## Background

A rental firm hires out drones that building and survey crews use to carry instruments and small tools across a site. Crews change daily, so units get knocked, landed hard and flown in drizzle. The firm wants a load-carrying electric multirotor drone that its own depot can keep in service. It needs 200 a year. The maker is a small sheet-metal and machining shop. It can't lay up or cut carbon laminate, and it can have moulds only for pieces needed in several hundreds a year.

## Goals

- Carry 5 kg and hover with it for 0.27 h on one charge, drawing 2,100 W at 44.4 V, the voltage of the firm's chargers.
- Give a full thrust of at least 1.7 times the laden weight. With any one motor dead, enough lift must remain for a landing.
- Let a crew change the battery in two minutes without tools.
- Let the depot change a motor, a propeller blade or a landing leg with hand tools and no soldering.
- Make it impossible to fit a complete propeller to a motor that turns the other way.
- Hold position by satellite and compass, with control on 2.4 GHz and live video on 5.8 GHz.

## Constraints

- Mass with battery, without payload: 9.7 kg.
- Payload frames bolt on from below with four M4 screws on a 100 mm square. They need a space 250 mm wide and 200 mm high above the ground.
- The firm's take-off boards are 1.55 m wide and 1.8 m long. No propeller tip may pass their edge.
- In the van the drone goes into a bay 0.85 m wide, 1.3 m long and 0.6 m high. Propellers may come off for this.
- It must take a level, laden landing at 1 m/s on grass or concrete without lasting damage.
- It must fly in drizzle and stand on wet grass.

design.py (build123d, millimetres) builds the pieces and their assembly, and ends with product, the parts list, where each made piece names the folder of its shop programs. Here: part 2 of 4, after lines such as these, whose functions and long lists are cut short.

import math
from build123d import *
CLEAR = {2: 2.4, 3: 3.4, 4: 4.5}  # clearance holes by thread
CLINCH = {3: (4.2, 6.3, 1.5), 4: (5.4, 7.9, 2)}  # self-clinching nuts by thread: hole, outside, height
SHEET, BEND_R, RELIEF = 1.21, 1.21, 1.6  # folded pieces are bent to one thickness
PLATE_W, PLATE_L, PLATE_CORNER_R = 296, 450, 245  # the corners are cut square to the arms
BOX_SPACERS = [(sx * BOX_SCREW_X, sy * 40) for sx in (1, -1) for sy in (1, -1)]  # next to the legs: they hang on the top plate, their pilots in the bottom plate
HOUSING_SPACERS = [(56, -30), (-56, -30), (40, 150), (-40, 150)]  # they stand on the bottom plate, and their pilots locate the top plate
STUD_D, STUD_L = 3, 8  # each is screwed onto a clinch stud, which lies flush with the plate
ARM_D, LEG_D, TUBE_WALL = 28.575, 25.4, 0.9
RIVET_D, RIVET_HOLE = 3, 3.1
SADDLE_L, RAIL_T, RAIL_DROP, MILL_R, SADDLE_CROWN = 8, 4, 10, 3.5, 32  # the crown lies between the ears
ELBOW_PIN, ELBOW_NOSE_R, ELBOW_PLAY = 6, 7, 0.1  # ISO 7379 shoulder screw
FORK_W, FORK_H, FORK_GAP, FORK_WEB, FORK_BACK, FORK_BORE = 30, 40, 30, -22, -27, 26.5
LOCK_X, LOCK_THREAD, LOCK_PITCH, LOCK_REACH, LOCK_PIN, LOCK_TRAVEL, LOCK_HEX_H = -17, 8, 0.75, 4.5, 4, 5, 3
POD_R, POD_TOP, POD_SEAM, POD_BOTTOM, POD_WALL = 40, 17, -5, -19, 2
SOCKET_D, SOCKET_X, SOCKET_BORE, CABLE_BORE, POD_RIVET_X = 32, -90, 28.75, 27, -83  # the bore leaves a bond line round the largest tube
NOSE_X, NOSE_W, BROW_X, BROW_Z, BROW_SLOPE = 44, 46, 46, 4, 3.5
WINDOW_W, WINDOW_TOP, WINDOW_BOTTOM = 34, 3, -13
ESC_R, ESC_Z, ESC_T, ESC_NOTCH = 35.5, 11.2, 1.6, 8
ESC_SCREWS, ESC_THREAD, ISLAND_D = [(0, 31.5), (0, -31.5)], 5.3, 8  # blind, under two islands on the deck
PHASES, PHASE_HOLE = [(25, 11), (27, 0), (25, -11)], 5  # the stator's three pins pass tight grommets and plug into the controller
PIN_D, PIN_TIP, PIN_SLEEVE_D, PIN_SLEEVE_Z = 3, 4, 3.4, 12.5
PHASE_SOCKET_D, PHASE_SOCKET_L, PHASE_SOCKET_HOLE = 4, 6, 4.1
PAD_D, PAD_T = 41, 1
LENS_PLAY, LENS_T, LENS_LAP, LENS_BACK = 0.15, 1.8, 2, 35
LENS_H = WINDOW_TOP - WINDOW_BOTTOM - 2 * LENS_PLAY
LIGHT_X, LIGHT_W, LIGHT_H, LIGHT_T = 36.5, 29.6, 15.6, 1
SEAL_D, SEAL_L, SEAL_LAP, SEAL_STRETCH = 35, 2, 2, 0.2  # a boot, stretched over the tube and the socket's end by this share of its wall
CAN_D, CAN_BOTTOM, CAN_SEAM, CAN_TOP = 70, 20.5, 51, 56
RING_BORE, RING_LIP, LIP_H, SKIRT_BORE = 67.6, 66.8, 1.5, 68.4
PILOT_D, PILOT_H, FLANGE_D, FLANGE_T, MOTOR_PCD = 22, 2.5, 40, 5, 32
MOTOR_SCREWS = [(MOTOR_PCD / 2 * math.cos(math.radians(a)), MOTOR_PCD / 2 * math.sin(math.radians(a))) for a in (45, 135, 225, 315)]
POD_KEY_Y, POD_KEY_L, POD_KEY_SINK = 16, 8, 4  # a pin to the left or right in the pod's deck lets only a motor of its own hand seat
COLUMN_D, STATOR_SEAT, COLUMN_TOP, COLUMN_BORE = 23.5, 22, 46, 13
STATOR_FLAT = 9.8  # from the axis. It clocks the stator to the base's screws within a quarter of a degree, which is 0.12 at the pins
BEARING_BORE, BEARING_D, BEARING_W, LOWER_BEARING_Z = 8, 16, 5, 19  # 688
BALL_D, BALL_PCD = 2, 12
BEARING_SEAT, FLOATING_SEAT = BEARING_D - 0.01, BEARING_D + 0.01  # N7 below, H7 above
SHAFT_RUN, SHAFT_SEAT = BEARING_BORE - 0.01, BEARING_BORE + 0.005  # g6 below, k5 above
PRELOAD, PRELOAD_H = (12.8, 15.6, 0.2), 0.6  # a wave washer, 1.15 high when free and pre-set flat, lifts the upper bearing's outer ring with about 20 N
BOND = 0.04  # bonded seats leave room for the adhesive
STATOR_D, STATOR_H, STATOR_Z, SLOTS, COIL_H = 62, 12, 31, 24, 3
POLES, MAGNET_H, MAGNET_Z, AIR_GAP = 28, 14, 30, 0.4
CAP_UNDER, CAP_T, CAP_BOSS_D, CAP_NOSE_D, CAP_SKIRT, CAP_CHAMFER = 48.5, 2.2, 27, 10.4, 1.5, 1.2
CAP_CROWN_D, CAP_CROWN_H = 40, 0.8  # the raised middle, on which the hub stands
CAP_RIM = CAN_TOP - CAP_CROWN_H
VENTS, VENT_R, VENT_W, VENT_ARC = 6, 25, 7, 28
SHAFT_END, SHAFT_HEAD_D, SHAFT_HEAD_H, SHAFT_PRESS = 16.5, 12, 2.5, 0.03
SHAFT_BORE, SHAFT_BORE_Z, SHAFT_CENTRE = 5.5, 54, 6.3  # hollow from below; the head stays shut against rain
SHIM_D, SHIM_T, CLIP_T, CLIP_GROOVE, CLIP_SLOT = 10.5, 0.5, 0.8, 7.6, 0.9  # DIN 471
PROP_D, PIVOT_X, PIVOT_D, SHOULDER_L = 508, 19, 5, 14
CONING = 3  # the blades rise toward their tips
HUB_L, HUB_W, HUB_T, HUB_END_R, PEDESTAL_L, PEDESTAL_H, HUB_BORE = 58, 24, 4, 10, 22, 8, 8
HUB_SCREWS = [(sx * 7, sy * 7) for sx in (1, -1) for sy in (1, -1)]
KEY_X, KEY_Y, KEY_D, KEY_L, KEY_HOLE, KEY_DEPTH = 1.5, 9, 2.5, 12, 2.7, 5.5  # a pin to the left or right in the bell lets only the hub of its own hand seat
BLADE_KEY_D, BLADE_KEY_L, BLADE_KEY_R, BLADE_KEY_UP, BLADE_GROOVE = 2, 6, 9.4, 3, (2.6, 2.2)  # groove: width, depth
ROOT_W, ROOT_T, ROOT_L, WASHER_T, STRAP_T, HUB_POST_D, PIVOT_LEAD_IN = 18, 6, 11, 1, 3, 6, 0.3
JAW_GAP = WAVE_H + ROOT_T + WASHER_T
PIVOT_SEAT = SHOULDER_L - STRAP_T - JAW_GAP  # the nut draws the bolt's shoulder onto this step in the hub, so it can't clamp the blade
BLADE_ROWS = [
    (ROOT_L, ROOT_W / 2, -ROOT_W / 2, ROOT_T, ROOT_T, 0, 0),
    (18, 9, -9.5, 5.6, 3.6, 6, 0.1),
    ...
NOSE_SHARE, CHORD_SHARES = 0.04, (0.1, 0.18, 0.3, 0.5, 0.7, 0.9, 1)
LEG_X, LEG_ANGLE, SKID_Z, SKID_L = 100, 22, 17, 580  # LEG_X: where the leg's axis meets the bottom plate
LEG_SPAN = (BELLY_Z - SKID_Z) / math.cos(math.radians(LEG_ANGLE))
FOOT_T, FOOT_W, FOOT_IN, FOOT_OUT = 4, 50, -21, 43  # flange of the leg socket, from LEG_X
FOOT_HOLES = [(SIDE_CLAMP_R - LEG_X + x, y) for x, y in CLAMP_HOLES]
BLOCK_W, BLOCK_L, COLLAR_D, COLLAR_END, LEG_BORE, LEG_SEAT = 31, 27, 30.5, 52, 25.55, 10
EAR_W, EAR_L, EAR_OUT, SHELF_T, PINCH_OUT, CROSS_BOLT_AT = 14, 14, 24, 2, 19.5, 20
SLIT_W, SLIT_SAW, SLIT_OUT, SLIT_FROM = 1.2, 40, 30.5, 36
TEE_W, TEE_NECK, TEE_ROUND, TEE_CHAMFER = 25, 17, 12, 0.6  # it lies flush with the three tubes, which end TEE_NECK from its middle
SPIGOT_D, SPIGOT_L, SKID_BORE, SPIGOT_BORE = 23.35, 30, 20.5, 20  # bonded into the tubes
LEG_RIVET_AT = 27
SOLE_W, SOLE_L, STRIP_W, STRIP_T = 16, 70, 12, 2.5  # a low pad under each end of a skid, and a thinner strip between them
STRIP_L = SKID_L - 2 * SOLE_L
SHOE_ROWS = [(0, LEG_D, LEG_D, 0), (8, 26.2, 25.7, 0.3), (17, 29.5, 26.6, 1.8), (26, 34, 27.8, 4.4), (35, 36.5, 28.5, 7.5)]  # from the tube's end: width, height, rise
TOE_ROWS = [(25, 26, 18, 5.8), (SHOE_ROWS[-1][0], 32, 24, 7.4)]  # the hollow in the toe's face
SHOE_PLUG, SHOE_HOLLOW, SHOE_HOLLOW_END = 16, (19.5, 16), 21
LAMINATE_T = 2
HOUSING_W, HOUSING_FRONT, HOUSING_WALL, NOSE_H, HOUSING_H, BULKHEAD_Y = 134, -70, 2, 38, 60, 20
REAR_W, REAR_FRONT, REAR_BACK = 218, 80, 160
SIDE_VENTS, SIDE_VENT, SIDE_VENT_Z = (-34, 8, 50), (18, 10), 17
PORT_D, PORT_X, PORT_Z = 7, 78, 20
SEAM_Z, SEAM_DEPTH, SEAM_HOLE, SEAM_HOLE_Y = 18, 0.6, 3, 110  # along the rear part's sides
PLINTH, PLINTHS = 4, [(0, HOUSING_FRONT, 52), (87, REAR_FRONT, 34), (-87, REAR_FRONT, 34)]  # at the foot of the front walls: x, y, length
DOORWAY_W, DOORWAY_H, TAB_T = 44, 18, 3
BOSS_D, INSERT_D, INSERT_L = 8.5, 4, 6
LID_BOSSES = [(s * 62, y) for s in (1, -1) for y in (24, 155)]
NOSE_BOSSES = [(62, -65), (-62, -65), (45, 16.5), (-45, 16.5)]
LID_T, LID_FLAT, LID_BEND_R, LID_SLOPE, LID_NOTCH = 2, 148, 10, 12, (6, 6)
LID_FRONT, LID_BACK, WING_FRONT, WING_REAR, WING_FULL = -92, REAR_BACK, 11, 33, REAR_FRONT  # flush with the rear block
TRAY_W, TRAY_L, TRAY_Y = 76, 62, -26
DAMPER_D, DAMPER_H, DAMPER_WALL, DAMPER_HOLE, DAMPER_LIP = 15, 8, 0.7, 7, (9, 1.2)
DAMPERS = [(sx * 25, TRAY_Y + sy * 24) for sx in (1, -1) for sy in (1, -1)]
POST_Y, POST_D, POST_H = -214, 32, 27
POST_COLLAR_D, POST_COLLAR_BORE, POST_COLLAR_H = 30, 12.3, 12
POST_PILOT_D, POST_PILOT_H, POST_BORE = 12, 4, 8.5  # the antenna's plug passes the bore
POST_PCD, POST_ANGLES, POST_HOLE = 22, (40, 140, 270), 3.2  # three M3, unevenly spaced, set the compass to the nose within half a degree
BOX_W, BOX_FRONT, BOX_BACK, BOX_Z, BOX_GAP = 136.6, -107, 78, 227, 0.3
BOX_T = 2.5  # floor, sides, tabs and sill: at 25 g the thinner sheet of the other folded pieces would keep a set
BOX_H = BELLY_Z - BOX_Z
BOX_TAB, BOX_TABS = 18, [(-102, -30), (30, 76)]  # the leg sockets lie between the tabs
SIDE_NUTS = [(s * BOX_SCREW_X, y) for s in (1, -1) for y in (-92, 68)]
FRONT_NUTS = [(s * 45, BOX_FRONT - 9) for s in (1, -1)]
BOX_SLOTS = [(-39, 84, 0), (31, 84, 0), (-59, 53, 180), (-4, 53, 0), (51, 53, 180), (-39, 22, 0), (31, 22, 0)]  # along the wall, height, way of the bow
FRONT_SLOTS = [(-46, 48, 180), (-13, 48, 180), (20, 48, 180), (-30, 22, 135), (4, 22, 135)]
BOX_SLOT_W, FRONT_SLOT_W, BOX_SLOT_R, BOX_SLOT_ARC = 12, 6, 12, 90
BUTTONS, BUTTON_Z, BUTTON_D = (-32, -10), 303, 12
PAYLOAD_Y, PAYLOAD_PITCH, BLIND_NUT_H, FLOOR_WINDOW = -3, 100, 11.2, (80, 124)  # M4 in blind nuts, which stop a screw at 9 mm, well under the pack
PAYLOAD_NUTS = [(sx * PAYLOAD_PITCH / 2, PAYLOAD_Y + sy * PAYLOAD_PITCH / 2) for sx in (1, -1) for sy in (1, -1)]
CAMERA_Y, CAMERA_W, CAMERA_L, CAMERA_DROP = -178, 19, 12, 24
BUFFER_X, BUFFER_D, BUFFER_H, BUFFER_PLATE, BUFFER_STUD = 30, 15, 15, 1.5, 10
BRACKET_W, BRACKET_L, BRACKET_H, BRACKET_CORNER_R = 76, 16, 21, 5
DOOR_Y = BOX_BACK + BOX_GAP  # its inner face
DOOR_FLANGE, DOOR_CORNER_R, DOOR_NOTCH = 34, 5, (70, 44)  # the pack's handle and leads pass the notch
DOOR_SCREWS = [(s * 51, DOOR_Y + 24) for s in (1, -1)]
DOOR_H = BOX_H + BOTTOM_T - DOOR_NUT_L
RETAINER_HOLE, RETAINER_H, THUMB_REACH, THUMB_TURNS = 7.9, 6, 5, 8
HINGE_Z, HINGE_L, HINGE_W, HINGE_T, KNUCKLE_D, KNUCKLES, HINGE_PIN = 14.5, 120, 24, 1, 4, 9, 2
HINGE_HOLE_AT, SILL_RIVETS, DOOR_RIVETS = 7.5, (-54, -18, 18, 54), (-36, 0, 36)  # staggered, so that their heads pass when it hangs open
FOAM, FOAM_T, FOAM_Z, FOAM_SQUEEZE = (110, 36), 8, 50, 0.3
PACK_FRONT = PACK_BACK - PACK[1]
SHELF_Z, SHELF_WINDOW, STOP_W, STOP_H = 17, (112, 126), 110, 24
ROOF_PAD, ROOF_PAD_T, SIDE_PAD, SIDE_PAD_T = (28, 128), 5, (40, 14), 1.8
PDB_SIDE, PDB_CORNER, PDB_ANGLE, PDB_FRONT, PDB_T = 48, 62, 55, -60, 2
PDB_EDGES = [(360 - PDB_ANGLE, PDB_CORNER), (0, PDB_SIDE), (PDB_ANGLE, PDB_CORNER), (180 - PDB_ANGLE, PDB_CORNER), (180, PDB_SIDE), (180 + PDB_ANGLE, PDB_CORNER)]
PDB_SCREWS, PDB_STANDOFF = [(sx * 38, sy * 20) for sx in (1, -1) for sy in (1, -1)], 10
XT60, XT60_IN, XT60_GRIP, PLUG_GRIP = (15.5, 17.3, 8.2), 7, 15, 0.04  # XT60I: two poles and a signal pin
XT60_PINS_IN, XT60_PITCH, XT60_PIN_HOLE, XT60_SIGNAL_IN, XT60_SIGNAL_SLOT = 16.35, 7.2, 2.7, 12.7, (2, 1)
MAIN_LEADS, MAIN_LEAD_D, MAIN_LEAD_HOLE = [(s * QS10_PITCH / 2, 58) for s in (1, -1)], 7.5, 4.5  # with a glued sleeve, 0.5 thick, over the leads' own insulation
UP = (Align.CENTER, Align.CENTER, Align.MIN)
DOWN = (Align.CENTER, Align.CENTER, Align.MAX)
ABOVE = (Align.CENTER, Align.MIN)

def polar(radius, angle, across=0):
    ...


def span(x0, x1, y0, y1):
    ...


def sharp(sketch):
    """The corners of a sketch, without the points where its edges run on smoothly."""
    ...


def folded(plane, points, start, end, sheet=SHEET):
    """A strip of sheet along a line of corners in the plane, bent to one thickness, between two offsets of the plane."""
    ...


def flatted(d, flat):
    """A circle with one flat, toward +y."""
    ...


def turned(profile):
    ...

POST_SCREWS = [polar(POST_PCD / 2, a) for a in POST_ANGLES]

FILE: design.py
def make_lens():
    """Grooves outside take the pod's wall, grooves inside the light board. z = 0 is its middle."""
    front, side, inner = NOSE_X + LENS_PLAY, WINDOW_W / 2 - LENS_PLAY, LIGHT_W / 2 + LENS_PLAY
    behind, lap, rib = NOSE_X - POD_WALL - 0.55, WINDOW_W / 2 + LENS_LAP, inner - 1.5
    back, face = LIGHT_X - LENS_PLAY, LIGHT_X + LIGHT_T + LENS_PLAY
    half = [(front + LENS_T, lap), (front, lap), (front, side), (behind, side), (behind, lap), (behind - 1.5, lap), (behind - 1.5, side), (LENS_BACK, side),
            (LENS_BACK, rib), (back, rib), (back, inner), (face, inner), (face, rib), (face + 1.4, rib), (face + 1.4, inner), (front, inner)]
    with BuildPart() as lens:
        with BuildSketch():
            Polygon(*half, *[(x, -y) for x, y in reversed(half)], align=None)
        extrude(amount=LENS_H / 2, taper=0.6, dir=(0, 0, 1))
        mirror(about=Plane.XY)
    return lens.part


def make_light_board():
    with BuildPart() as board:
        with BuildSketch():
            RectangleRounded(LIGHT_W, LIGHT_H, 1)
        extrude(amount=LIGHT_T)
    return board.part


def make_speed_controller():
    with BuildPart() as board:
        with BuildSketch() as outline:
            Circle(ESC_R)
            with PolarLocations(ESC_R + 2.5, 4, 45):
                Circle(ESC_NOTCH, mode=Mode.SUBTRACT)
            fillet(sharp(outline), 2)
            with Locations(*ESC_SCREWS):
                Circle(1.6, mode=Mode.SUBTRACT)
            with Locations(*PHASES):
                Circle(PHASE_SOCKET_HOLE / 2, mode=Mode.SUBTRACT)
        extrude(amount=ESC_T)
    return board.part


def make_thermal_pad():
    with BuildPart() as pad:
        Cylinder(PAD_D / 2, PAD_T, align=UP)
    return pad.part


def make_socket_seal():
    with BuildPart() as seal:
        with Locations((0, 0, -SEAL_LAP)):
            Cylinder(SEAL_D / 2, SEAL_L + SEAL_LAP, align=UP)
        fillet(seal.edges().filter_by(GeomType.CIRCLE), 1)
        for seat, align in ((ARM_D, UP), (SOCKET_D, DOWN)):
            Cylinder(round(seat - SEAL_STRETCH * (SEAL_D - seat), 1) / 2, SEAL_L + SEAL_LAP, align=align, mode=Mode.SUBTRACT)
    return seal.part


# ================================================================ motor
UPPER_BEARING_Z = COLUMN_TOP - BEARING_W


def keyed_base(turn):
    foot, flange, low, high = POD_TOP - PILOT_H, POD_TOP + FLANGE_T, LOWER_BEARING_Z + BEARING_W, UPPER_BEARING_Z - PRELOAD_H
    seat, grip, slide = STATOR_SEAT - BOND, BEARING_SEAT, FLOATING_SEAT
    with BuildPart() as base:
        add(turned([(grip + 1, foot), (PILOT_D - 1, foot), (PILOT_D, foot + 0.5), (PILOT_D, POD_TOP), (FLANGE_D, POD_TOP), (FLANGE_D, flange), (COLUMN_D, flange),
                    (COLUMN_D, STATOR_Z), (seat, STATOR_Z), (seat, COLUMN_TOP - 0.5), (seat - 1, COLUMN_TOP), (slide + 0.8, COLUMN_TOP), (slide, COLUMN_TOP - 0.4),
                    (slide, high), (COLUMN_BORE, high), (COLUMN_BORE, low), (grip, low), (grip, foot + 0.5)]))
        with Locations((0, STATOR_FLAT - BOND / 2, STATOR_Z)):
            Box(STATOR_SEAT, STATOR_SEAT, COLUMN_TOP - STATOR_Z, align=(Align.CENTER, Align.MIN, Align.MIN), mode=Mode.SUBTRACT)
        with Locations(*[(x, y, flange) for x, y in MOTOR_SCREWS]):
            Cylinder(2, FLANGE_T, align=DOWN, mode=Mode.SUBTRACT)
        with Locations((0, turn * POD_KEY_Y, flange)):
            Cylinder(KEY_HOLE / 2, FLANGE_T, align=DOWN, mode=Mode.SUBTRACT)
    return base.part


def make_motor_base():
    return keyed_base(1)


def make_motor_base_cw():
    return keyed_base(-1)


TOOTH_ROOT, TOOTH_W, YOKE_T, SHOE_T = 20, 2.6, 2.2, 1.2
LINKS_Z = STATOR_Z - COIL_H - 0.6


def make_stator_core():
    with BuildPart() as core:
        with BuildSketch(Plane.XY.offset(STATOR_Z)):
            Circle(STATOR_D / 2)
            Circle(STATOR_D / 2 - SHOE_T, mode=Mode.SUBTRACT)
            with PolarLocations(STATOR_D / 2, SLOTS, 180 / SLOTS):
                Rectangle(4 * SHOE_T, 1.6, mode=Mode.SUBTRACT)
            Circle(TOOTH_ROOT)
            with PolarLocations(TOOTH_ROOT - 1, SLOTS):
                Rectangle(STATOR_D / 2 - TOOTH_ROOT + 0.3, TOOTH_W, align=(Align.MIN, Align.CENTER))
            with PolarLocations((TOOTH_ROOT - YOKE_T + STATOR_SEAT / 2 + 1.5) / 2, 6):
                RectangleRounded(TOOTH_ROOT - YOKE_T - STATOR_SEAT / 2 - 2.5, 10, 1.5, mode=Mode.SUBTRACT)
            add(flatted(STATOR_SEAT, STATOR_FLAT), mode=Mode.SUBTRACT)
        extrude(amount=STATOR_H)
    return core.part


def make_stator_windings():
    inner, outer = TOOTH_ROOT + 0.3, STATOR_D / 2 - SHOE_T - 0.4
    with BuildPart() as coil:
        with BuildSketch(Plane.YZ.offset(inner)):
            with Locations((0, STATOR_Z + STATOR_H / 2)):
                RectangleRounded(5, STATOR_H + 2 * COIL_H, 2)
                Rectangle(TOOTH_W, STATOR_H, mode=Mode.SUBTRACT)
        extrude(amount=outer - inner)
    with BuildPart() as windings:
        with PolarLocations(0, SLOTS):
            add(coil.part)
        with BuildSketch(Plane.XY.offset(LINKS_Z)):  # the links between the coils
            Circle(outer - 1)
            Circle(outer - 3.5, mode=Mode.SUBTRACT)
        extrude(amount=1.4)
    return windings.part


def make_phase_pin():
    """It is moulded into the stator's end ring, and insulated down to its contact."""
    return turned([(0, PIN_TIP), (PIN_D - 1.2, PIN_TIP), (PIN_D, PIN_TIP + 1), (PIN_D, PIN_SLEEVE_Z), (PIN_SLEEVE_D, PIN_SLEEVE_Z + 0.6), (PIN_SLEEVE_D, LINKS_Z), (0, LINKS_Z)])


def make_magnet_ring():
    with BuildPart() as ring:
        with BuildSketch(Plane.XY.offset(MAGNET_Z)):
            Circle(RING_BORE / 2 - 0.02)
            Circle(STATOR_D / 2 + AIR_GAP, mode=Mode.SUBTRACT)
            with PolarLocations(STATOR_D / 2, POLES):
                Rectangle(4.4, 1.3, mode=Mode.SUBTRACT)
        extrude(amount=MAGNET_H)
    return ring.part


def make_flux_ring():
    return turned([(RING_LIP, MAGNET_Z - LIP_H), (SKIRT_BORE, MAGNET_Z - LIP_H - 0.8), (SKIRT_BORE, CAN_BOTTOM), (CAN_D - 0.8, CAN_BOTTOM), (CAN_D, CAN_BOTTOM + 0.4),
                   (CAN_D, CAN_SEAM - 0.4), (CAN_D - 0.8, CAN_SEAM), (RING_BORE + 0.6, CAN_SEAM), (RING_BORE, CAN_SEAM - 0.3), (RING_BORE, MAGNET_Z), (RING_LIP, MAGNET_Z)])


def cap_vents():
    with BuildSketch() as vents:
        for k in range(VENTS):
            SlotArc(Edge.make_circle(VENT_R, start_angle=360 / VENTS * k - VENT_ARC / 2, end_angle=360 / VENTS * k + VENT_ARC / 2), VENT_W)
    return vents.sketch


def make_bell_cap():
    spigot = RING_BORE - BOND
    with BuildPart() as cap:
        add(turned([(BEARING_BORE, COLUMN_TOP), (CAP_NOSE_D, COLUMN_TOP), (CAP_NOSE_D, CAP_UNDER), (spigot - 0.8, CAP_UNDER), (spigot, CAP_UNDER + 0.4), (spigot, CAN_SEAM),
                    (CAN_D - 0.8, CAN_SEAM), (CAN_D, CAN_SEAM + 0.4), (CAN_D, CAP_RIM - CAP_CHAMFER), (CAN_D - 2 * CAP_CHAMFER, CAP_RIM),
                    (CAP_CROWN_D + 2 * CAP_CROWN_H, CAP_RIM), (CAP_CROWN_D, CAN_TOP), (BEARING_BORE + 0.8, CAN_TOP), (BEARING_BORE, CAN_TOP - 0.4)]))
        with BuildSketch(Plane.XY.offset(CAP_UNDER)):
            Circle(spigot / 2 - CAP_SKIRT)
            Circle(CAP_BOSS_D / 2, mode=Mode.SUBTRACT)
        extrude(amount=CAP_RIM - CAP_T - CAP_UNDER, mode=Mode.SUBTRACT)
        with BuildSketch(Plane.XY.offset(CAP_UNDER)):
            add(cap_vents())
            with Locations(*HUB_SCREWS):
                Circle(1.5)
            with Locations((KEY_X, KEY_Y), (KEY_X, -KEY_Y)):
                Circle(KEY_D / 2 - 0.01)
        extrude(amount=CAN_TOP - CAP_UNDER, mode=Mode.SUBTRACT)
    return cap.part


GROOVE_TOP = LOWER_BEARING_Z - SHIM_T
SHAFT_STEPS = [(SHAFT_RUN, UPPER_BEARING_Z - 1), (SHAFT_SEAT, UPPER_BEARING_Z - 0.5), (SHAFT_SEAT, COLUMN_TOP + 0.5), (BEARING_BORE + SHAFT_PRESS, COLUMN_TOP + 1), (BEARING_BORE + SHAFT_PRESS, CAN_TOP)]


def make_motor_shaft():
    """With the circlip off, the bell lifts out. The press in the cap only centres the shaft: its head takes the thrust, and the torque goes from the magnets through the cap."""
    run, head = SHAFT_RUN, CAN_TOP + SHAFT_HEAD_H
    mouth, tip = ((d / 2) / math.tan(math.radians(angle)) for d, angle in ((SHAFT_CENTRE - SHAFT_BORE, 30), (SHAFT_BORE, 70)))
    return turned([(0, SHAFT_BORE_Z + tip), (SHAFT_BORE, SHAFT_BORE_Z), (SHAFT_BORE, SHAFT_END + mouth), (SHAFT_CENTRE, SHAFT_END), (run - 0.6, SHAFT_END), (run, SHAFT_END + 0.3), (run, GROOVE_TOP - CLIP_SLOT), (CLIP_GROOVE, GROOVE_TOP - CLIP_SLOT), (CLIP_GROOVE, GROOVE_TOP), (run, GROOVE_TOP),
                   *SHAFT_STEPS, (SHAFT_HEAD_D - 0.03, CAN_TOP), (SHAFT_HEAD_D - 0.03, head - 0.5), (SHAFT_HEAD_D - 1.03, head), (0, head)])


# ================================================================ propeller
PIVOT_HOLES = [(PIVOT_X, 0), (-PIVOT_X, 0)]
PIVOT_THROAT = 4.1


def hub_outline(pivot_hole):
    with BuildSketch() as outline:
        RectangleRounded(HUB_L, HUB_W, HUB_END_R)
        with Locations(*PIVOT_HOLES):
            Circle(pivot_hole / 2, mode=Mode.SUBTRACT)
        with Locations(*HUB_SCREWS):
            Circle(CLEAR[3] / 2, mode=Mode.SUBTRACT)
        Circle(HUB_BORE / 2, mode=Mode.SUBTRACT)
    return outline.sketch


def hub(turn):
    jaw = PEDESTAL_H + HUB_T
    with BuildPart() as piece:
        extrude(Plane.XY.offset(PEDESTAL_H) * hub_outline(PIVOT_THROAT), amount=HUB_T)
        with BuildSketch():
            RectangleRounded(PEDESTAL_L, HUB_W, 5)
            add(hub_outline(PIVOT_THROAT), mode=Mode.INTERSECT)
        extrude(amount=PEDESTAL_H)
        with Locations(*[(x, y, jaw) for x, y in HUB_SCREWS]):  # four posts carry the strap
            Cylinder(HUB_POST_D / 2, JAW_GAP, align=UP)
            Cylinder(CLEAR[3] / 2, JAW_GAP, align=UP, mode=Mode.SUBTRACT)
        with Locations(*[(x, y, jaw) for x, y in PIVOT_HOLES]):
            CounterSinkHole(PIVOT_D / 2, PIVOT_D / 2 + PIVOT_LEAD_IN, PIVOT_SEAT, counter_sink_angle=90)
        Cylinder(SHAFT_HEAD_D / 2, SHAFT_HEAD_H + 0.5, align=UP, mode=Mode.SUBTRACT)  # centres on the shaft's head
        with Locations((KEY_X, turn * KEY_Y)):
            Cylinder(KEY_HOLE / 2, KEY_DEPTH, align=UP, mode=Mode.SUBTRACT)
        with Locations((PIVOT_X, turn * BLADE_KEY_R, jaw), (-PIVOT_X, -turn * BLADE_KEY_R, jaw)):
            Cylinder(BLADE_KEY_D / 2 - 0.01, BLADE_KEY_L - BLADE_KEY_UP, align=DOWN, mode=Mode.SUBTRACT)
    return piece.part


def make_hub():
    return hub(1)


def make_hub_cw():
    return hub(-1)


def make_hub_strap():
    with BuildPart() as strap:
        extrude(hub_outline(PIVOT_D), amount=STRAP_T)
        chamfer(strap.faces().sort_by(Axis.Z)[-1].outer_wire().edges(), 0.8)
        with Locations(*[(x, y, STRAP_T) for x, y in HUB_SCREWS]):
            CounterSinkHole(CLEAR[3] / 2, 3.36, counter_sink_angle=90)  # ISO 10642 M3
        with Locations(*[(x, y, STRAP_T) for x, y in PIVOT_HOLES]):
            CounterSinkHole(PIVOT_D / 2, PIVOT_D / 2 + PIVOT_LEAD_IN, counter_sink_angle=90)
    return strap.part


def blade_point(row, turn, share, side=0):
    """A point of one section, at a share of its chord from the leading edge: on the upper face (1), the mean line or the lower face (-1)."""
    x, lead, trail, thick, edge, angle, camber = row
    y = lead + (trail - lead) * share
    foil = 2.969 * abs(share) ** 0.5 - 1.26 * share - 3.516 * share**2 + 2.843 * share**3 - 1.036 * share**4
    depth = thick if x == ROOT_L else (thick - 0.3 * edge) * foil + edge * share
    rise = (x - ROOT_L) * math.tan(math.radians(CONING))
    return Vector(x, turn * y, rise + y * math.tan(math.radians(angle)) + 4 * camber * share * (1 - share) + side * depth / 2)


def blade_section(row, turn):
    """The nose is a parabola, which the faces leave without a corner. At the shank it is flat."""
    nose = 0 if row[0] == ROOT_L else NOSE_SHARE
    upper, lower = ([blade_point(row, turn, share, side) for share in (nose, *CHORD_SHARES)] for side in (1, -1))
    apex = 2 * blade_point(row, turn, 0) - blade_point(row, turn, nose)
    faces = [Edge.make_spline(line, [line[0] - apex if nose else line[1] - line[0], line[-1] - line[-2]]) for line in (upper, lower)]
    return Wire([faces[0], Edge.make_line(upper[-1], lower[-1]), faces[1].reversed(), Edge.make_bezier(lower[0], apex, upper[0])])


def blade(turn):
    """The pivot is the origin."""
    sections = [blade_section(row, turn) for row in BLADE_ROWS]
    with BuildPart() as piece:
        with BuildSketch():
            Circle(ROOT_W / 2)
            Rectangle(ROOT_L, ROOT_W, align=(Align.MIN, Align.CENTER))
            Circle(PIVOT_D / 2 + 0.1, mode=Mode.SUBTRACT)
        extrude(amount=ROOT_T / 2, both=True)
        with BuildSketch(Plane.XY.offset(-ROOT_T / 2)):  # groove for the hub's key, through the whole fold
            Circle(BLADE_KEY_R + BLADE_GROOVE[0] / 2)
            Circle(BLADE_KEY_R - BLADE_GROOVE[0] / 2, mode=Mode.SUBTRACT)
            with Locations((0, -turn * (ROOT_W + BLADE_GROOVE[0] / 2))):
                Rectangle(2 * ROOT_W, 2 * ROOT_W, mode=Mode.SUBTRACT)
        extrude(amount=BLADE_GROOVE[1], mode=Mode.SUBTRACT)
        add(Solid.make_loft(sections))
    return piece.part


def make_blade_ccw():
    return blade(1)


def make_blade_cw():
    return blade(-1)


# ================================================================ landing gear
LEG_PLANE = Plane.XY.rotated((0, -LEG_ANGLE, 0))  # the leg runs down its -z; its -x points inward


def on_leg(out, down):
    """x and z of a point beside the leg's axis."""
    p = LEG_PLANE.from_local_coords((out, 0, -down))
    return (p.X, p.Z)


def socket_side():
    """Flange and block, with the shelf that carries the ear."""
    shelf = on_leg(-BLOCK_W / 2, BLOCK_L - SHELF_T)
    with BuildSketch() as side:
        Polygon(shelf, on_leg(-EAR_OUT, BLOCK_L - SHELF_T), on_leg(-EAR_OUT, BLOCK_L), on_leg(BLOCK_W / 2, BLOCK_L), on_leg(BLOCK_W / 2, 0), on_leg(-BLOCK_W / 2, -BLOCK_L), align=None)
        Rectangle(4 * BLOCK_W, 2 * BLOCK_L, align=ABOVE, mode=Mode.SUBTRACT)
        Polygon(*span(FOOT_IN, FOOT_OUT, -FOOT_T, 0), align=None)
        roots = side.vertices().filter_by_position(Axis.Y, -FOOT_T - 0.01, 0.01 - FOOT_T).sort_by(Axis.X)[1:-1]
        fillet([*roots, side.vertices().sort_by_distance((*shelf, 0))[0]], MILL_R)
    return side.sketch


def socket_collar():
    with BuildSketch() as collar:
        Circle(COLLAR_D / 2)
        Rectangle(EAR_OUT, EAR_W, align=(Align.MAX, Align.CENTER))
        fillet([v for v in sharp(collar) if v.X > -COLLAR_D / 2], MILL_R - 0.2)
    return collar.sketch

def make_leg_socket():
    """The origin is where the leg's axis meets the plate."""
    with BuildPart() as socket:
        extrude(Plane.XZ * socket_side(), amount=BLOCK_W / 2, both=True)
        with Locations(((FOOT_IN + FOOT_OUT) / 2, 0, 0)):
            Box(FOOT_OUT - FOOT_IN, FOOT_W, FOOT_T, align=DOWN)
        extrude(LEG_PLANE.offset(-COLLAR_END) * socket_collar(), amount=COLLAR_END - BLOCK_L)
        with Locations(LEG_PLANE.offset(-COLLAR_END)):
            Cylinder(LEG_BORE / 2, COLLAR_END - LEG_SEAT, align=UP, mode=Mode.SUBTRACT)
            Cone(LEG_BORE / 2 + 0.5, LEG_BORE / 2, 0.5, align=UP, mode=Mode.SUBTRACT)
        with BuildSketch(Plane.XZ):
            SlotArc(Edge.make_line(on_leg(-SLIT_OUT, SLIT_FROM), on_leg(-SLIT_OUT, COLLAR_END)), SLIT_SAW)
        extrude(amount=SLIT_W / 2, both=True, mode=Mode.SUBTRACT)
        with Locations(Plane.XZ):
            with Locations(on_leg(0, CROSS_BOLT_AT)):
                Cylinder(CLEAR[4] / 2, BLOCK_W, mode=Mode.SUBTRACT)
            with Locations(on_leg(-PINCH_OUT, COLLAR_END - EAR_L / 2)):
                Cylinder(2, BLOCK_W, mode=Mode.SUBTRACT)
                Cylinder(CLEAR[4] / 2, BLOCK_W, align=UP, mode=Mode.SUBTRACT)
        with Locations(*FOOT_HOLES):
            Cylinder(CLEAR[4] / 2, FOOT_T, align=DOWN, mode=Mode.SUBTRACT)
    return socket.part


LEG_L = LEG_SPAN - LEG_SEAT - TEE_NECK


def make_leg():
    """Down z from its upper end."""
    with BuildPart() as leg:
        Cylinder(LEG_D / 2, LEG_L, align=DOWN)
        Cylinder(LEG_D / 2 - TUBE_WALL, LEG_L, align=DOWN, mode=Mode.SUBTRACT)
        with Locations((0, 0, LEG_SEAT - CROSS_BOLT_AT)):
            Cylinder(2.1, 2 * LEG_D, rotation=(90, 0, 0), mode=Mode.SUBTRACT)
        with Locations(Plane.YZ), Locations((0, LEG_RIVET_AT - TEE_NECK - LEG_L)):
            Cylinder(RIVET_HOLE / 2, LEG_D, align=DOWN, mode=Mode.SUBTRACT)
    return leg.part


def tee_outline(reach):
    """Seen from the side: the skid runs along x, the leg up y."""
    with BuildSketch() as outline:
        Rectangle(2 * reach, TEE_W)
        Rectangle(TEE_W, reach, align=ABOVE)
        fillet(outline.vertices().sort_by_distance((0, 0, 0))[:2], MILL_R)
    return outline.sketch


def make_tee():
    """Three hollow spigots stand out of it: along y into the halves of the skid, and up into the leg."""
    end = TEE_NECK + SPIGOT_L
    with BuildPart() as tee:
        extrude(Plane.YZ * tee_outline(TEE_NECK), amount=TEE_W / 2, both=True)
        fillet([edge for edge in tee.edges() if max(abs(edge.center().Y), edge.center().Z) < TEE_NECK - 0.01 and abs(edge.center().X) > 1], TEE_ROUND)
        with Locations(*[Rot(angle, 0, 0) for angle in (-90, 0, 90)]):
            add(turned([(0, TEE_NECK), (SPIGOT_D, TEE_NECK), (SPIGOT_D, end - TEE_CHAMFER), (SPIGOT_D - 2 * TEE_CHAMFER, end), (0, end)]))
        Cylinder(SKID_BORE / 2, 2 * end, rotation=(90, 0, 0), mode=Mode.SUBTRACT)
        Cylinder(SPIGOT_BORE / 2, end, align=UP, mode=Mode.SUBTRACT)
        with Locations(Plane.YZ), Locations((0, LEG_RIVET_AT)):
            Cylinder(RIVET_HOLE / 2, TEE_W, align=DOWN, mode=Mode.SUBTRACT)
    return tee.part


def make_skid():
    """One half, along x from the tee's middle."""
    with BuildPart() as skid:
        with BuildSketch(Plane.YZ.offset(TEE_NECK)):
            Circle(LEG_D / 2)
            Circle(LEG_D / 2 - TUBE_WALL, mode=Mode.SUBTRACT)
        extrude(amount=SKID_L / 2 - TEE_NECK)
    return skid.part


def shoe_sections(rows):
    return [Wire.make_ellipse(width / 2, height / 2, Plane.YZ.offset(x)).moved(Pos(0, 0, rise)) for x, width, height, rise in rows]


def shoe_body():
    plug = LEG_D - 2 * TUBE_WALL
    with BuildPart() as body:
        add(Solid.make_loft(shoe_sections(SHOE_ROWS)))
        fillet(body.faces().sort_by(Axis.X)[-1].edges(), 0.8)
        with Locations(Plane.YZ):
            add(turned([(0, 0), (plug, 0), (plug, 1 - SHOE_PLUG), (plug - 1, -SHOE_PLUG), (0, -SHOE_PLUG)]))
    return body.part


def shoe_room():
    """It is hollow from the plug's end."""
    with BuildPart() as room:
        with Locations(Plane.YZ.offset(-SHOE_PLUG)):
            Cone(*(d / 2 for d in SHOE_HOLLOW), SHOE_PLUG + SHOE_HOLLOW_END, align=UP)
    return room.part


def toe_recess():
    return Solid.make_loft(shoe_sections(TOE_ROWS))


def make_skid_shoe():
    """Along x from the tube's end, into which it plugs: it leaves the tube flush, widens and turns up."""
    with BuildPart() as shoe:
        add(shoe_body())
        add(shoe_room(), mode=Mode.SUBTRACT)
        add(toe_recess(), mode=Mode.SUBTRACT)
    return shoe.part


def rubber_strip(width, thickness, length):
    with BuildPart() as strip:
        with BuildSketch(Plane.YZ) as section:
            Polygon(*span(-width / 2, width / 2, -LEG_D / 2 - thickness, 0), align=None)
            fillet(section.vertices().group_by(Axis.Y)[0], thickness - 1)
            Circle(LEG_D / 2, mode=Mode.SUBTRACT)
        extrude(amount=length)
    return strip.part


def make_wear_strip():
    return rubber_strip(STRIP_W, STRIP_T, STRIP_L)


def make_sole():
    return rubber_strip(SOLE_W, SKID_Z - LEG_D / 2, SOLE_L)


# ================================================================ top housing
def housing_outline(inset=0):
    half = [(HOUSING_W / 2 - inset, HOUSING_FRONT + inset), (HOUSING_W / 2 - inset, REAR_FRONT + inset), (REAR_W / 2 - inset, REAR_FRONT + inset), (REAR_W / 2 - inset, REAR_BACK - inset)]
    with BuildSketch() as outline:
        Polygon(*half, *[(-x, y) for x, y in reversed(half)], align=None)
        fillet(outline.vertices(), 3 - inset / 2)
    return outline.sketch


def make_housing():
    reach = REAR_W / 2 + 1 - LID_FLAT / 2
    with BuildPart() as housing:
        extrude(housing_outline(), amount=HOUSING_H)
        extrude(housing_outline(HOUSING_WALL), amount=HOUSING_H, mode=Mode.SUBTRACT)
        with Locations((0, BULKHEAD_Y + HOUSING_WALL / 2, 0)):
            Box(HOUSING_W - HOUSING_WALL, HOUSING_WALL, HOUSING_H, align=UP)
        with Locations((0, BULKHEAD_Y, NOSE_H)):
            Box(REAR_W, REAR_BACK, HOUSING_H, align=(Align.CENTER, Align.MAX, Align.MIN), mode=Mode.SUBTRACT)
        with Locations(*NOSE_BOSSES):
            Cylinder(BOSS_D / 2, NOSE_H, align=UP)
        with Locations(*[(x, y + 0.3 * (y < REAR_FRONT)) for x, y in LID_BOSSES]):
            Cylinder(BOSS_D / 2, HOUSING_H, align=UP)
        with BuildSketch():  # feet
            with Locations(*HOUSING_SPACERS):
                RectangleRounded(19, 17, 3)
                Circle(CLEAR[3] / 2, mode=Mode.SUBTRACT)
        extrude(amount=TAB_T)
        with Locations(*[(x, y, NOSE_H) for x, y in NOSE_BOSSES], *[(x, y, HOUSING_H) for x, y in LID_BOSSES]):
            Cylinder(INSERT_D / 2, INSERT_L + 2, align=DOWN, mode=Mode.SUBTRACT)
        with BuildSketch(Plane.XZ):  # the walls fall with the lid's wings
            for s in (1, -1):
                Polygon((s * LID_FLAT / 2, HOUSING_H), (s * (LID_FLAT / 2 + reach), HOUSING_H - reach * math.tan(math.radians(LID_SLOPE))), (s * (LID_FLAT / 2 + reach), HOUSING_H), align=None)
        extrude(amount=REAR_BACK + 1, both=True, mode=Mode.SUBTRACT)
        with BuildSketch(Plane.YZ):
            with Locations(*[(y, SIDE_VENT_Z) for y in SIDE_VENTS]):
                SlotOverall(*SIDE_VENT, rotation=90)
        extrude(amount=HOUSING_W / 2, both=True, mode=Mode.SUBTRACT)
        with BuildSketch(Plane.XZ.offset(-BULKHEAD_Y)):
            gable = DOORWAY_W / 2 - 5
            Polygon((-DOORWAY_W / 2, 0), (DOORWAY_W / 2, 0), (DOORWAY_W / 2, DOORWAY_H), (5, DOORWAY_H + gable), (-5, DOORWAY_H + gable), (-DOORWAY_W / 2, DOORWAY_H), align=None)
        extrude(amount=-HOUSING_WALL, mode=Mode.SUBTRACT)
        with Locations((PORT_X, REAR_FRONT, PORT_Z), (-PORT_X, REAR_FRONT, PORT_Z)):
            Cylinder(PORT_D / 2, 4 * HOUSING_WALL, rotation=(90, 0, 0), mode=Mode.SUBTRACT)
        for x, y, length in PLINTHS:
            with BuildSketch(Plane.YZ.offset(x)) as plinth:
                Polygon(*span(y - PLINTH, y, 0, PLINTH), align=None)
                chamfer(plinth.vertices().group_by(Axis.Y)[-1].sort_by(Axis.X)[0], 1.5)
            extrude(amount=length / 2, both=True)
        with Locations((REAR_W / 2, SEAM_HOLE_Y, SEAM_Z), (-REAR_W / 2, SEAM_HOLE_Y, SEAM_Z)):
            Box(SEAM_DEPTH * math.sqrt(2), REAR_BACK, SEAM_DEPTH * math.sqrt(2), rotation=(0, 45, 0), mode=Mode.SUBTRACT)
            Cylinder(SEAM_HOLE / 2, 4 * HOUSING_WALL, rotation=(0, 90, 0), mode=Mode.SUBTRACT)
    return housing.part


def make_nose_cover():
    with BuildPart() as cover:
        with BuildSketch() as outline:
            Polygon(*span(-HOUSING_W / 2, HOUSING_W / 2, HOUSING_FRONT, BULKHEAD_Y - 0.3), align=None)
            fillet(outline.vertices(), 3)
            with Locations(*NOSE_BOSSES):
                Circle(CLEAR[3] / 2, mode=Mode.SUBTRACT)
        extrude(amount=LAMINATE_T)
    return cover.part


def lid_wing():
    """One wing, flat, from the end of its bend."""
    with BuildSketch() as wing:
        Polygon((0, LID_FRONT), (WING_FRONT, LID_FRONT), (WING_REAR, WING_FULL), (WING_REAR, LID_BACK), (0, LID_BACK), align=None)
        fillet([v for v in wing.vertices() if v.X > 1], 3)
    return wing.sketch


LID_BEND_X = LID_FLAT / 2 + 0.5


def make_lid():
    """A flat roof between two wings that fall away; z = 0 is its underside."""
    hinge = Axis((LID_BEND_X, 0, -LID_BEND_R), (0, 1, 0))
    with BuildPart() as lid:
        with BuildSketch():
            Polygon(*span(0, LID_BEND_X, LID_FRONT, LID_BACK), align=None)
        extrude(amount=LID_T)
        revolve(lid.faces().sort_by(Axis.X)[-1], hinge, LID_SLOPE)
        extrude((Pos(LID_BEND_X, 0) * lid_wing()).rotate(hinge, LID_SLOPE), amount=LID_T)
        with Locations((LID_BEND_X, LID_FRONT, 0)):  # at the front of the fold
            Box(LID_NOTCH[0], 2 * LID_NOTCH[1], 4 * LID_T, mode=Mode.SUBTRACT)
        mirror(about=Plane.YZ)
        with Locations(*LID_BOSSES):
            Cylinder(CLEAR[3] / 2 + 0.1, LID_T, align=UP, mode=Mode.SUBTRACT)
    return lid.part


def make_controller_tray():
    with BuildPart() as tray:
        with BuildSketch():
            RectangleRounded(TRAY_W, TRAY_L, 7)
            with Locations(*[(x, y - TRAY_Y) for x, y in DAMPERS]):
                Circle(DAMPER_HOLE / 2, mode=Mode.SUBTRACT)
        extrude(amount=LAMINATE_T)
    return tray.part


def make_post():
    with BuildPart() as post:
        add(turned([(POST_BORE, -POST_PILOT_H), (POST_PILOT_D - 1, -POST_PILOT_H), (POST_PILOT_D, 0.5 - POST_PILOT_H), (POST_PILOT_D, 0), (POST_D, 0),
                    (POST_D, POST_H), (POST_BORE + 1, POST_H), (POST_BORE, POST_H - 0.5)]))
        with Locations(*POST_SCREWS):
            Cylinder(POST_HOLE / 2, POST_H, align=UP, mode=Mode.SUBTRACT)
    return post.part


def make_post_collar():
    """It backs the thin plate under the post."""
    with BuildPart() as collar:
        add(turned([(POST_COLLAR_BORE, 0), (POST_COLLAR_D, 0), (POST_COLLAR_D, 1 - POST_COLLAR_H), (POST_COLLAR_D - 2, -POST_COLLAR_H), (POST_COLLAR_BORE, -POST_COLLAR_H)]))
        with Locations(*POST_SCREWS):
            Cylinder(CLEAR[3] / 2, POST_COLLAR_H, align=DOWN, mode=Mode.SUBTRACT)
    return collar.part


# ================================================================ belly box
def box_slots(places=BOX_SLOTS, width=BOX_SLOT_W):
    """The curved slots of one wall; heights from the box's underside."""
    with BuildSketch() as slots:
        for along, height, way in places:
            bow = Edge.make_circle(BOX_SLOT_R, start_angle=-BOX_SLOT_ARC / 2, end_angle=BOX_SLOT_ARC / 2)
            SlotArc(Pos(along, height) * Rot(0, 0, way) * Pos(2 - BOX_SLOT_R, 0) * bow, width)
    return slots.sketch


BOX_CORNER = 2 * BOX_T + RELIEF  # where a wall runs on past the end of its bend
SILL_Y, SILL_H = DOOR_Y + SHEET, HINGE_Z - BOX_GAP


def box_floor_holes():
    with BuildSketch() as holes:
        with Locations(*PAYLOAD_NUTS):
            Circle(CLINCH[4][0] / 2)
        with Locations((0, PAYLOAD_Y)):
            RectangleRounded(*FLOOR_WINDOW, 12)
    return holes.sketch


def make_belly_box():
    """Floor, two sides and the sill from one blank; z = 0 is its underside."""
    mid, wall, top = BOX_T / 2, BOX_W / 2 - BOX_T / 2, BOX_H - BOX_CORNER
    start, end = BOX_FRONT + SHEET, SILL_Y - BOX_CORNER
    across = Plane.XZ
    with BuildPart() as box:
        add(folded(across, [(-wall, BOX_CORNER), (-wall, mid), (wall, mid), (wall, BOX_CORNER)], -end, -start, BOX_T))
        add(folded(Plane.YZ, [(end, mid), (SILL_Y - mid, mid), (SILL_Y - mid, SILL_H)], BOX_CORNER - BOX_W / 2, BOX_W / 2 - BOX_CORNER, BOX_T))
        for s in (1, -1):
            with BuildSketch(Plane.YZ.offset(s * wall)):
                Polygon(*span(start, BOX_BACK, BOX_CORNER, top), align=None)
                add(box_slots(), mode=Mode.SUBTRACT)
            extrude(amount=mid, both=True)
            for front, back in BOX_TABS:
                add(folded(across, [(s * wall, top), (s * wall, BOX_H - mid), (s * (BOX_W / 2 + BOX_TAB), BOX_H - mid)], -back, -front, BOX_T))
        with BuildSketch():
            add(box_floor_holes())
            with Locations(*BOX_SPACERS, *SIDE_NUTS):
                Circle(CLEAR[3] / 2 + 0.2)
        extrude(amount=BOX_H, mode=Mode.SUBTRACT)
        with Locations(*[(x, SILL_Y, HINGE_Z - HINGE_HOLE_AT) for x in SILL_RIVETS]):
            Cylinder(RIVET_HOLE / 2, 4 * BOX_T, rotation=(90, 0, 0), mode=Mode.SUBTRACT)
    return box.part


def front_wall():
    with BuildSketch() as wall:
        Polygon(*span(-BOX_W / 2, BOX_W / 2, 0, BOX_H - BOX_CORNER), align=None)
        fillet(wall.vertices().group_by(Axis.Y)[0], 2 * BOX_T)
        add(box_slots(FRONT_SLOTS, FRONT_SLOT_W), mode=Mode.SUBTRACT)
        with Locations(*[(x, BUTTON_Z - BOX_Z) for x in BUTTONS]):
            Circle(BUTTON_D / 2 + 0.1, mode=Mode.SUBTRACT)
    return wall.sketch


def make_box_front():
    """The box's shear wall: welded to floor and sides, and screwed to the plate by its flange."""
    mid = SHEET / 2
    with BuildPart() as front:
        extrude(Plane.XZ.offset(-BOX_FRONT) * front_wall(), amount=SHEET, dir=(0, 1, 0))
        add(folded(Plane.YZ, [(BOX_FRONT + mid, BOX_H - BOX_CORNER), (BOX_FRONT + mid, BOX_H - mid), (BOX_FRONT - BOX_TAB, BOX_H - mid)], -BOX_W / 2, BOX_W / 2))
        with Locations(*FRONT_NUTS):
            Cylinder(CLEAR[3] / 2 + 0.2, BOX_H, align=UP, mode=Mode.SUBTRACT)
    return front.part


SHELF_FRONT = PACK_FRONT + BEND_R + RELIEF


def shelf():
    with BuildSketch() as frame:
        Polygon(*span(BOX_T - BOX_W / 2, BOX_W / 2 - BOX_T, SHELF_FRONT, BOX_BACK), align=None)
        with Locations((0, PAYLOAD_Y)):
            RectangleRounded(*SHELF_WINDOW, 8, mode=Mode.SUBTRACT)
    return frame.sketch


def make_battery_tray():
    """A frame between the box's sides, over the payload nuts; its front turns up as the pack's stop. z = 0 is its upper face."""
    mid = SHEET / 2
    with BuildPart() as tray:
        extrude(shelf(), amount=SHEET, dir=(0, 0, -1))
        add(folded(Plane.YZ, [(SHELF_FRONT, -mid), (PACK_FRONT - mid, -mid), (PACK_FRONT - mid, STOP_H)], -STOP_W / 2, STOP_W / 2))
    return tray.part


def door_face():
    with BuildSketch() as face:
        Polygon(*span(-BOX_W / 2, BOX_W / 2, HINGE_Z + BOX_GAP, DOOR_H - BOX_CORNER), align=None)
        with Locations((0, BOX_H)):
            RectangleRounded(DOOR_NOTCH[0], 2 * DOOR_NOTCH[1], 6, mode=Mode.SUBTRACT)
        with Locations(*[(x, HINGE_Z + HINGE_HOLE_AT) for x in DOOR_RIVETS]):
            Circle(RIVET_HOLE / 2, mode=Mode.SUBTRACT)
    return face.sketch


def make_door():
    """Shut, it is the box's rear shear wall"""
    mid, horn = SHEET / 2, (BOX_W - DOOR_NOTCH[0]) / 2
    with BuildPart() as door:
        extrude(Plane.XZ.offset(-DOOR_Y) * door_face(), amount=SHEET, dir=(0, 1, 0))
        for start in (-BOX_W / 2, BOX_W / 2 - horn):
            add(folded(Plane.YZ, [(DOOR_Y + mid, DOOR_H - BOX_CORNER), (DOOR_Y + mid, DOOR_H - mid), (DOOR_Y + DOOR_FLANGE, DOOR_H - mid)], start, start + horn))
        fillet(door.edges().filter_by(Axis.Z).group_by(Axis.Y)[-1], DOOR_CORNER_R)
        with Locations(*DOOR_SCREWS):
            Cylinder(RETAINER_HOLE / 2, DOOR_H, align=UP, mode=Mode.SUBTRACT)
    return door.part


BRACKET_X = CAMERA_W / 2 + SHEET / 2


def make_camera_bracket():
    """A cradle between two wings; z = 0 is their upper face."""
    half = [(BRACKET_X, SHEET / 2 - BRACKET_H), (BRACKET_X, -SHEET / 2), (BRACKET_W / 2, -SHEET / 2)]
    with BuildPart() as bracket:
        add(folded(Plane.XZ, [*[(-x, z) for x, z in reversed(half)], *half], -BRACKET_L / 2, BRACKET_L / 2))
        corners = bracket.edges().filter_by(Axis.Z).group_by(Axis.X)
        fillet(corners[0] + corners[-1], BRACKET_CORNER_R)
        with GridLocations(2 * BUFFER_X, 0, 2, 1):
            Cylinder(CLEAR[4] / 2, SHEET, align=DOWN, mode=Mode.SUBTRACT)
        with Locations((0, 0, BUFFER_H - CAMERA_DROP)):
            Cylinder(CLEAR[2] / 2, 2 * CAMERA_W, rotation=(0, 90, 0), mode=Mode.SUBTRACT)
    return bracket.part


def foam_pad(size, thickness):
    with BuildPart() as pad:
        with BuildSketch():
            RectangleRounded(*size, 4)
        extrude(amount=thickness)
    return pad.part


def make_battery_pad():
    return foam_pad(FOAM, FOAM_T)


def make_roof_pad():
    return foam_pad(ROOF_PAD, ROOF_PAD_T)


def make_side_pad():
    return foam_pad(SIDE_PAD, SIDE_PAD_T)


def make_distribution_board():
    """One edge faces each arm."""
    with BuildPart() as board:
        with BuildSketch() as outline:
            Polygon(*span(-PLATE_W / 2, PLATE_W / 2, PDB_FRONT, PLATE_L / 2), align=None)
            with Locations(*[Rot(0, 0, azimuth) * Pos(edge, 0) for azimuth, edge in PDB_EDGES]):
                Rectangle(PLATE_L, 2 * PLATE_L, align=(Align.MIN, Align.CENTER), mode=Mode.SUBTRACT)
            fillet(outline.vertices(), 5)
            with Locations(*PDB_SCREWS):
                Circle(1.6, mode=Mode.SUBTRACT)
            with Locations(*MAIN_LEADS):
                Circle(MAIN_LEAD_HOLE / 2, mode=Mode.SUBTRACT)
            with Locations(*[polar(edge - XT60_PINS_IN, azimuth, s * XT60_PITCH / 2) for azimuth, edge in PDB_EDGES for s in (1, -1)]):
                Circle(XT60_PIN_HOLE / 2, mode=Mode.SUBTRACT)
            with Locations(*[Rot(0, 0, azimuth) * Pos(edge - XT60_SIGNAL_IN, 0) for azimuth, edge in PDB_EDGES]):
                SlotOverall(*XT60_SIGNAL_SLOT, rotation=90, mode=Mode.SUBTRACT)
        extrude(amount=PDB_T)
    return board.part


# ================================================================ bought parts
def screw(d, length, head, key, socket):
    """head: its outline as (diameter, height); the shank points to -z."""
    with BuildPart() as piece:
        add(turned([(0, -length), (0.76 * d, -length), (d, 0.12 * d - length), *head, (0, head[-1][1])]))
        with BuildSketch(Plane.XY.offset(head[-1][1])):
            RegularPolygon(key / 2, 6, major_radius=False)
        extrude(amount=-socket, mode=Mode.SUBTRACT)
    return piece.part


def make_cap_screw(d, length):
    head, key = {2: (3.8, 1.5), 3: (5.5, 2.5), 4: (7, 3)}[d]
    return screw(d, length, [(d, 0), (head, 0), (head, 0.9 * d), (0.9 * head, d)], key, 0.55 * d)


def make_button_screw(d, length):
    head, high, key = {3: (5.7, 1.65, 2), 4: (7.6, 2.2, 2.5)}[d]
    with BuildPart() as piece:
        with BuildSketch(Plane.XZ):
            with BuildLine():
                Polyline((0.24 * head, high), (0, high), (0, -length), (0.38 * d, -length), (d / 2, 0.12 * d - length), (d / 2, 0), (head / 2, 0), (head / 2, 0.15 * high))
                RadiusArc((head / 2, 0.15 * high), (0.24 * head, high), -0.55 * head)
            make_face()
        revolve(axis=Axis.Z)
        with BuildSketch(Plane.XY.offset(high)):
            RegularPolygon(key / 2, 6, major_radius=False)
        extrude(amount=-0.6 * high, mode=Mode.SUBTRACT)
    return piece.part


def make_hub_screw():
    return screw(3, 30, [(3, -1.86), (6.72, 0)], 2, 1.1)


def make_pivot_bolt():
    return screw(4, SHOULDER_L + 7.5, [(4, -SHOULDER_L), (PIVOT_D - 0.03, -SHOULDER_L), (PIVOT_D - 0.03, 0), (9, 0), (9, 1.4), (7.8, 2)], 2.5, 1.8)


def make_elbow_bolt():
    return screw(5, FORK_H + 9.5, [(5, -FORK_H), (ELBOW_PIN - 0.03, -FORK_H), (ELBOW_PIN - 0.03, 0), (10, 0), (10, 4.1), (9.2, 4.5)], 3, 2.4)


def make_lock_body():
    """z = 0 is the face that seats on the fork; the pin points to -z."""
    with BuildPart() as body:
        with BuildSketch():
            RegularPolygon(5, 6, major_radius=False)
        extrude(amount=LOCK_HEX_H)
        Cylinder(LOCK_THREAD / 2, LOCK_REACH, align=DOWN)
        chamfer(body.edges().group_by(Axis.Z)[0], 0.4)
        with Locations((0, 0, LOCK_HEX_H)):  # the knob's guide, round the spring
            Cylinder(LOCK_THREAD / 2, LOCK_TRAVEL + 2, align=UP)
        Cylinder(LOCK_PIN / 2 + 0.03, FORK_H, mode=Mode.SUBTRACT)
    return body.part


def make_lock_pin():
    """With its knob, and fully out."""
    tip, skirt, roof, guide = -LOCK_REACH - LOCK_TRAVEL, LOCK_HEX_H + 0.3, LOCK_HEX_H + LOCK_TRAVEL + 2, LOCK_THREAD + 0.3
    return turned([(0, tip), (LOCK_PIN - 1, tip), (LOCK_PIN, tip + 0.5), (LOCK_PIN, roof), (guide, roof), (guide, skirt), (12, skirt), (12, roof - 3), (16, roof), (16, roof + 2), (13, roof + 3.5), (0, roof + 3.5)])


def make_buffer_plate():
    """z = 0 is its seat; the stud points to -z."""
    return turned([(0, -BUFFER_STUD), (3, -BUFFER_STUD), (4, 0.5 - BUFFER_STUD), (4, 0), (BUFFER_D - 0.6, 0), (BUFFER_D - 0.6, BUFFER_PLATE), (0, BUFFER_PLATE)])


def make_buffer():
    with BuildPart() as rubber:
        Cylinder(BUFFER_D / 2, BUFFER_H - 2 * BUFFER_PLATE)
    return rubber.part


def make_screw_retainer():
    """z = 0 is the far face of the sheet that it is clinched into."""
    return turned([(4.2, 0), (RETAINER_HOLE, 0), (RETAINER_HOLE, SHEET), (11, SHEET), (11, SHEET + RETAINER_H), (4.2, SHEET + RETAINER_H)])


def make_thumb_screw():
    """Screwed home, in its retainer's coordinates."""
    knob = SHEET + RETAINER_H
    return turned([(0, -THUMB_REACH), (3, -THUMB_REACH), (4, 0.5 - THUMB_REACH), (4, knob), (14, knob), (14, knob + 8), (12.4, knob + 9), (0, knob + 9)])


def hinge_leaf(side, rivets):
    """The pin is the x axis, and the leaf's back lies at y = -KNUCKLE_D / 2. The lower leaf has the pin and the outer knuckles."""
    pitch, back, clear = HINGE_L / KNUCKLES, -KNUCKLE_D / 2, KNUCKLE_D / 2 + 0.2
    with BuildPart() as leaf:
        with BuildSketch(Plane.YZ):
            Polygon(*span(back, back + HINGE_T, *sorted((side * clear, side * HINGE_W / 2))), align=None)
        extrude(amount=HINGE_L / 2, both=True)
        for k in range(side > 0, KNUCKLES, 2):
            with BuildSketch(Plane.YZ.offset((k + 0.5) * pitch - HINGE_L / 2)):
                Circle(KNUCKLE_D / 2)
                Polygon(*span(back, back + HINGE_T, *sorted((0, side * clear))), align=None)
            extrude(amount=pitch / 2 - 0.1 * (side > 0), both=True)
        Cylinder(HINGE_PIN / 2 + 0.03 * (side > 0), HINGE_L, rotation=(0, 90, 0), mode=Mode.SUBTRACT if side > 0 else Mode.ADD)
        with Locations(*[(x, back, side * HINGE_HOLE_AT) for x in rivets]):
            Cylinder(RIVET_HOLE / 2, 4 * HINGE_T, rotation=(90, 0, 0), mode=Mode.SUBTRACT)
    return leaf.part


def make_sill_leaf():
    return hinge_leaf(-1, SILL_RIVETS)


def make_door_leaf():
    return hinge_leaf(1, DOOR_RIVETS)


def make_lock_nut(d):
    flats, metal, high = {4: (7, 3.2, 5), 5: (8, 4.7, 6.2)}[d]
    with BuildPart() as nut:
        with BuildSketch():
            RegularPolygon(flats / 2, 6, major_radius=False, rotation=30)
        extrude(amount=metal)
        Cylinder(0.47 * flats, high, align=UP)
        chamfer(nut.edges().group_by(Axis.Z)[-1], 0.4)
        Cylinder(d / 2, high, align=UP, mode=Mode.SUBTRACT)
    return nut.part


def make_sleeve(bore, outside, length):
    return turned([(bore, 0), (outside, 0), (outside, length), (bore, length)])


def make_inner_ring():
    with BuildPart() as ring:
        add(make_sleeve(BEARING_BORE, 10.6, BEARING_W))
        with Locations((0, 0, BEARING_W / 2)):
            Torus(BALL_PCD / 2, BALL_D / 2 + 0.04, mode=Mode.SUBTRACT)
    return ring.part


def make_outer_ring():
    """With its row of balls, which runs in the inner ring's groove"""
    with BuildPart() as ring:
        add(make_sleeve(11, BEARING_D, BEARING_W))
        with Locations((0, 0, BEARING_W / 2)):
            Torus(BALL_PCD / 2, BALL_D / 2)
    return ring.part


def make_wave_washer(bore, outside, thickness, height):
    """Three waves, as fitted."""
    swing, turns = (height - thickness) / 2, [math.radians(a) for a in range(0, 360, 10)]
    rims = [Edge.make_spline([(d / 2 * math.cos(a), d / 2 * math.sin(a), swing * (1 + math.cos(3 * a))) for a in turns], periodic=True) for d in (bore, outside)]
    with BuildPart() as washer:
        extrude(Face.make_surface_from_curves(*rims), amount=thickness, dir=(0, 0, 1))
    return washer.part


def make_clinch_nut(d):
    hole, outside, high = CLINCH[d]
    return turned([(d, -0.9), (hole, -0.9), (hole, 0), (outside, 0), (outside, high), (d, high)])


def make_blind_nut():
    hole, outside, high = CLINCH[4]
    return turned([(4, -0.9), (hole, -0.9), (hole, 0), (outside, 0), (outside, high), (5.2, high), (5.2, BLIND_NUT_H - 1), (3.2, BLIND_NUT_H), (0, BLIND_NUT_H), (0, 9), (3.3, 8), (3.3, 7), (4, 7)])


def make_stud():
    """Its head sinks flush into the sheet, and is left out"""
    return turned([(0, 0), (STUD_D, 0), (STUD_D, STUD_L - 0.12 * STUD_D), (0.76 * STUD_D, STUD_L), (0, STUD_L)])


def make_dowel(d, length):
    end = d / 10
    return turned([(0, 0), (d - 2 * end, 0), (d, end), (d, length - end), (d - 2 * end, length), (0, length)])


def make_phase_socket():
    """Its collar lies on the board's side with the parts, which is z = 0."""
    bore, mouth, collar = PIN_D - PLUG_GRIP, ESC_T + 0.6, PHASE_SOCKET_D + 1
    return turned([(bore, -PHASE_SOCKET_L), (PHASE_SOCKET_D, -PHASE_SOCKET_L), (PHASE_SOCKET_D, -0.6), (collar, -0.6), (collar, 0), (PHASE_SOCKET_D, 0), (PHASE_SOCKET_D, mouth), (PIN_D + 0.6, mouth), (bore, mouth - 0.5)])


def make_rivet(grip):
    """A blind rivet as set."""
    return turned([(0, -grip - 3), (3.2, -grip - 3), (4.3, -grip - 1.2), (4, -grip - 0.3), (RIVET_D, -grip - 0.1), (RIVET_D, 0), (6.3, 0), (6.3, 0.45), (4.2, 1.05), (2, 1.3), (2, 0.4), (0, 0.4)])


def make_circlip():
    inner = CLIP_GROOVE / 2
    with BuildPart() as ring:
        with BuildSketch():
            with Locations((0, 0.3)):
                Circle(inner + 1.2)
            with Locations((0, -inner)):
                Rectangle(6.6, 6.4)
            Circle(inner + 3.2, mode=Mode.INTERSECT)
            Circle(inner, mode=Mode.SUBTRACT)
            Rectangle(1.8, 4 * inner, align=(Align.CENTER, Align.MAX), mode=Mode.SUBTRACT)
            with Locations((2.1, -5.3), (-2.1, -5.3)):
                Circle(0.6, mode=Mode.SUBTRACT)
        extrude(amount=CLIP_T)
    return ring.part

def make_grommet(hole, bore, outside, panel):
    """Its flanges are as thick as the panel."""
    with BuildPart() as grommet:
        add(turned([(bore, -panel), (outside, -panel), (outside, 0), (hole, 0), (hole, panel), (outside, panel), (outside, 2 * panel), (bore, 2 * panel)]))
        ends = grommet.edges().filter_by(GeomType.CIRCLE).group_by(Axis.Z)
        fillet(ends[0] + ends[-1], 0.35 * panel)
    return grommet.part
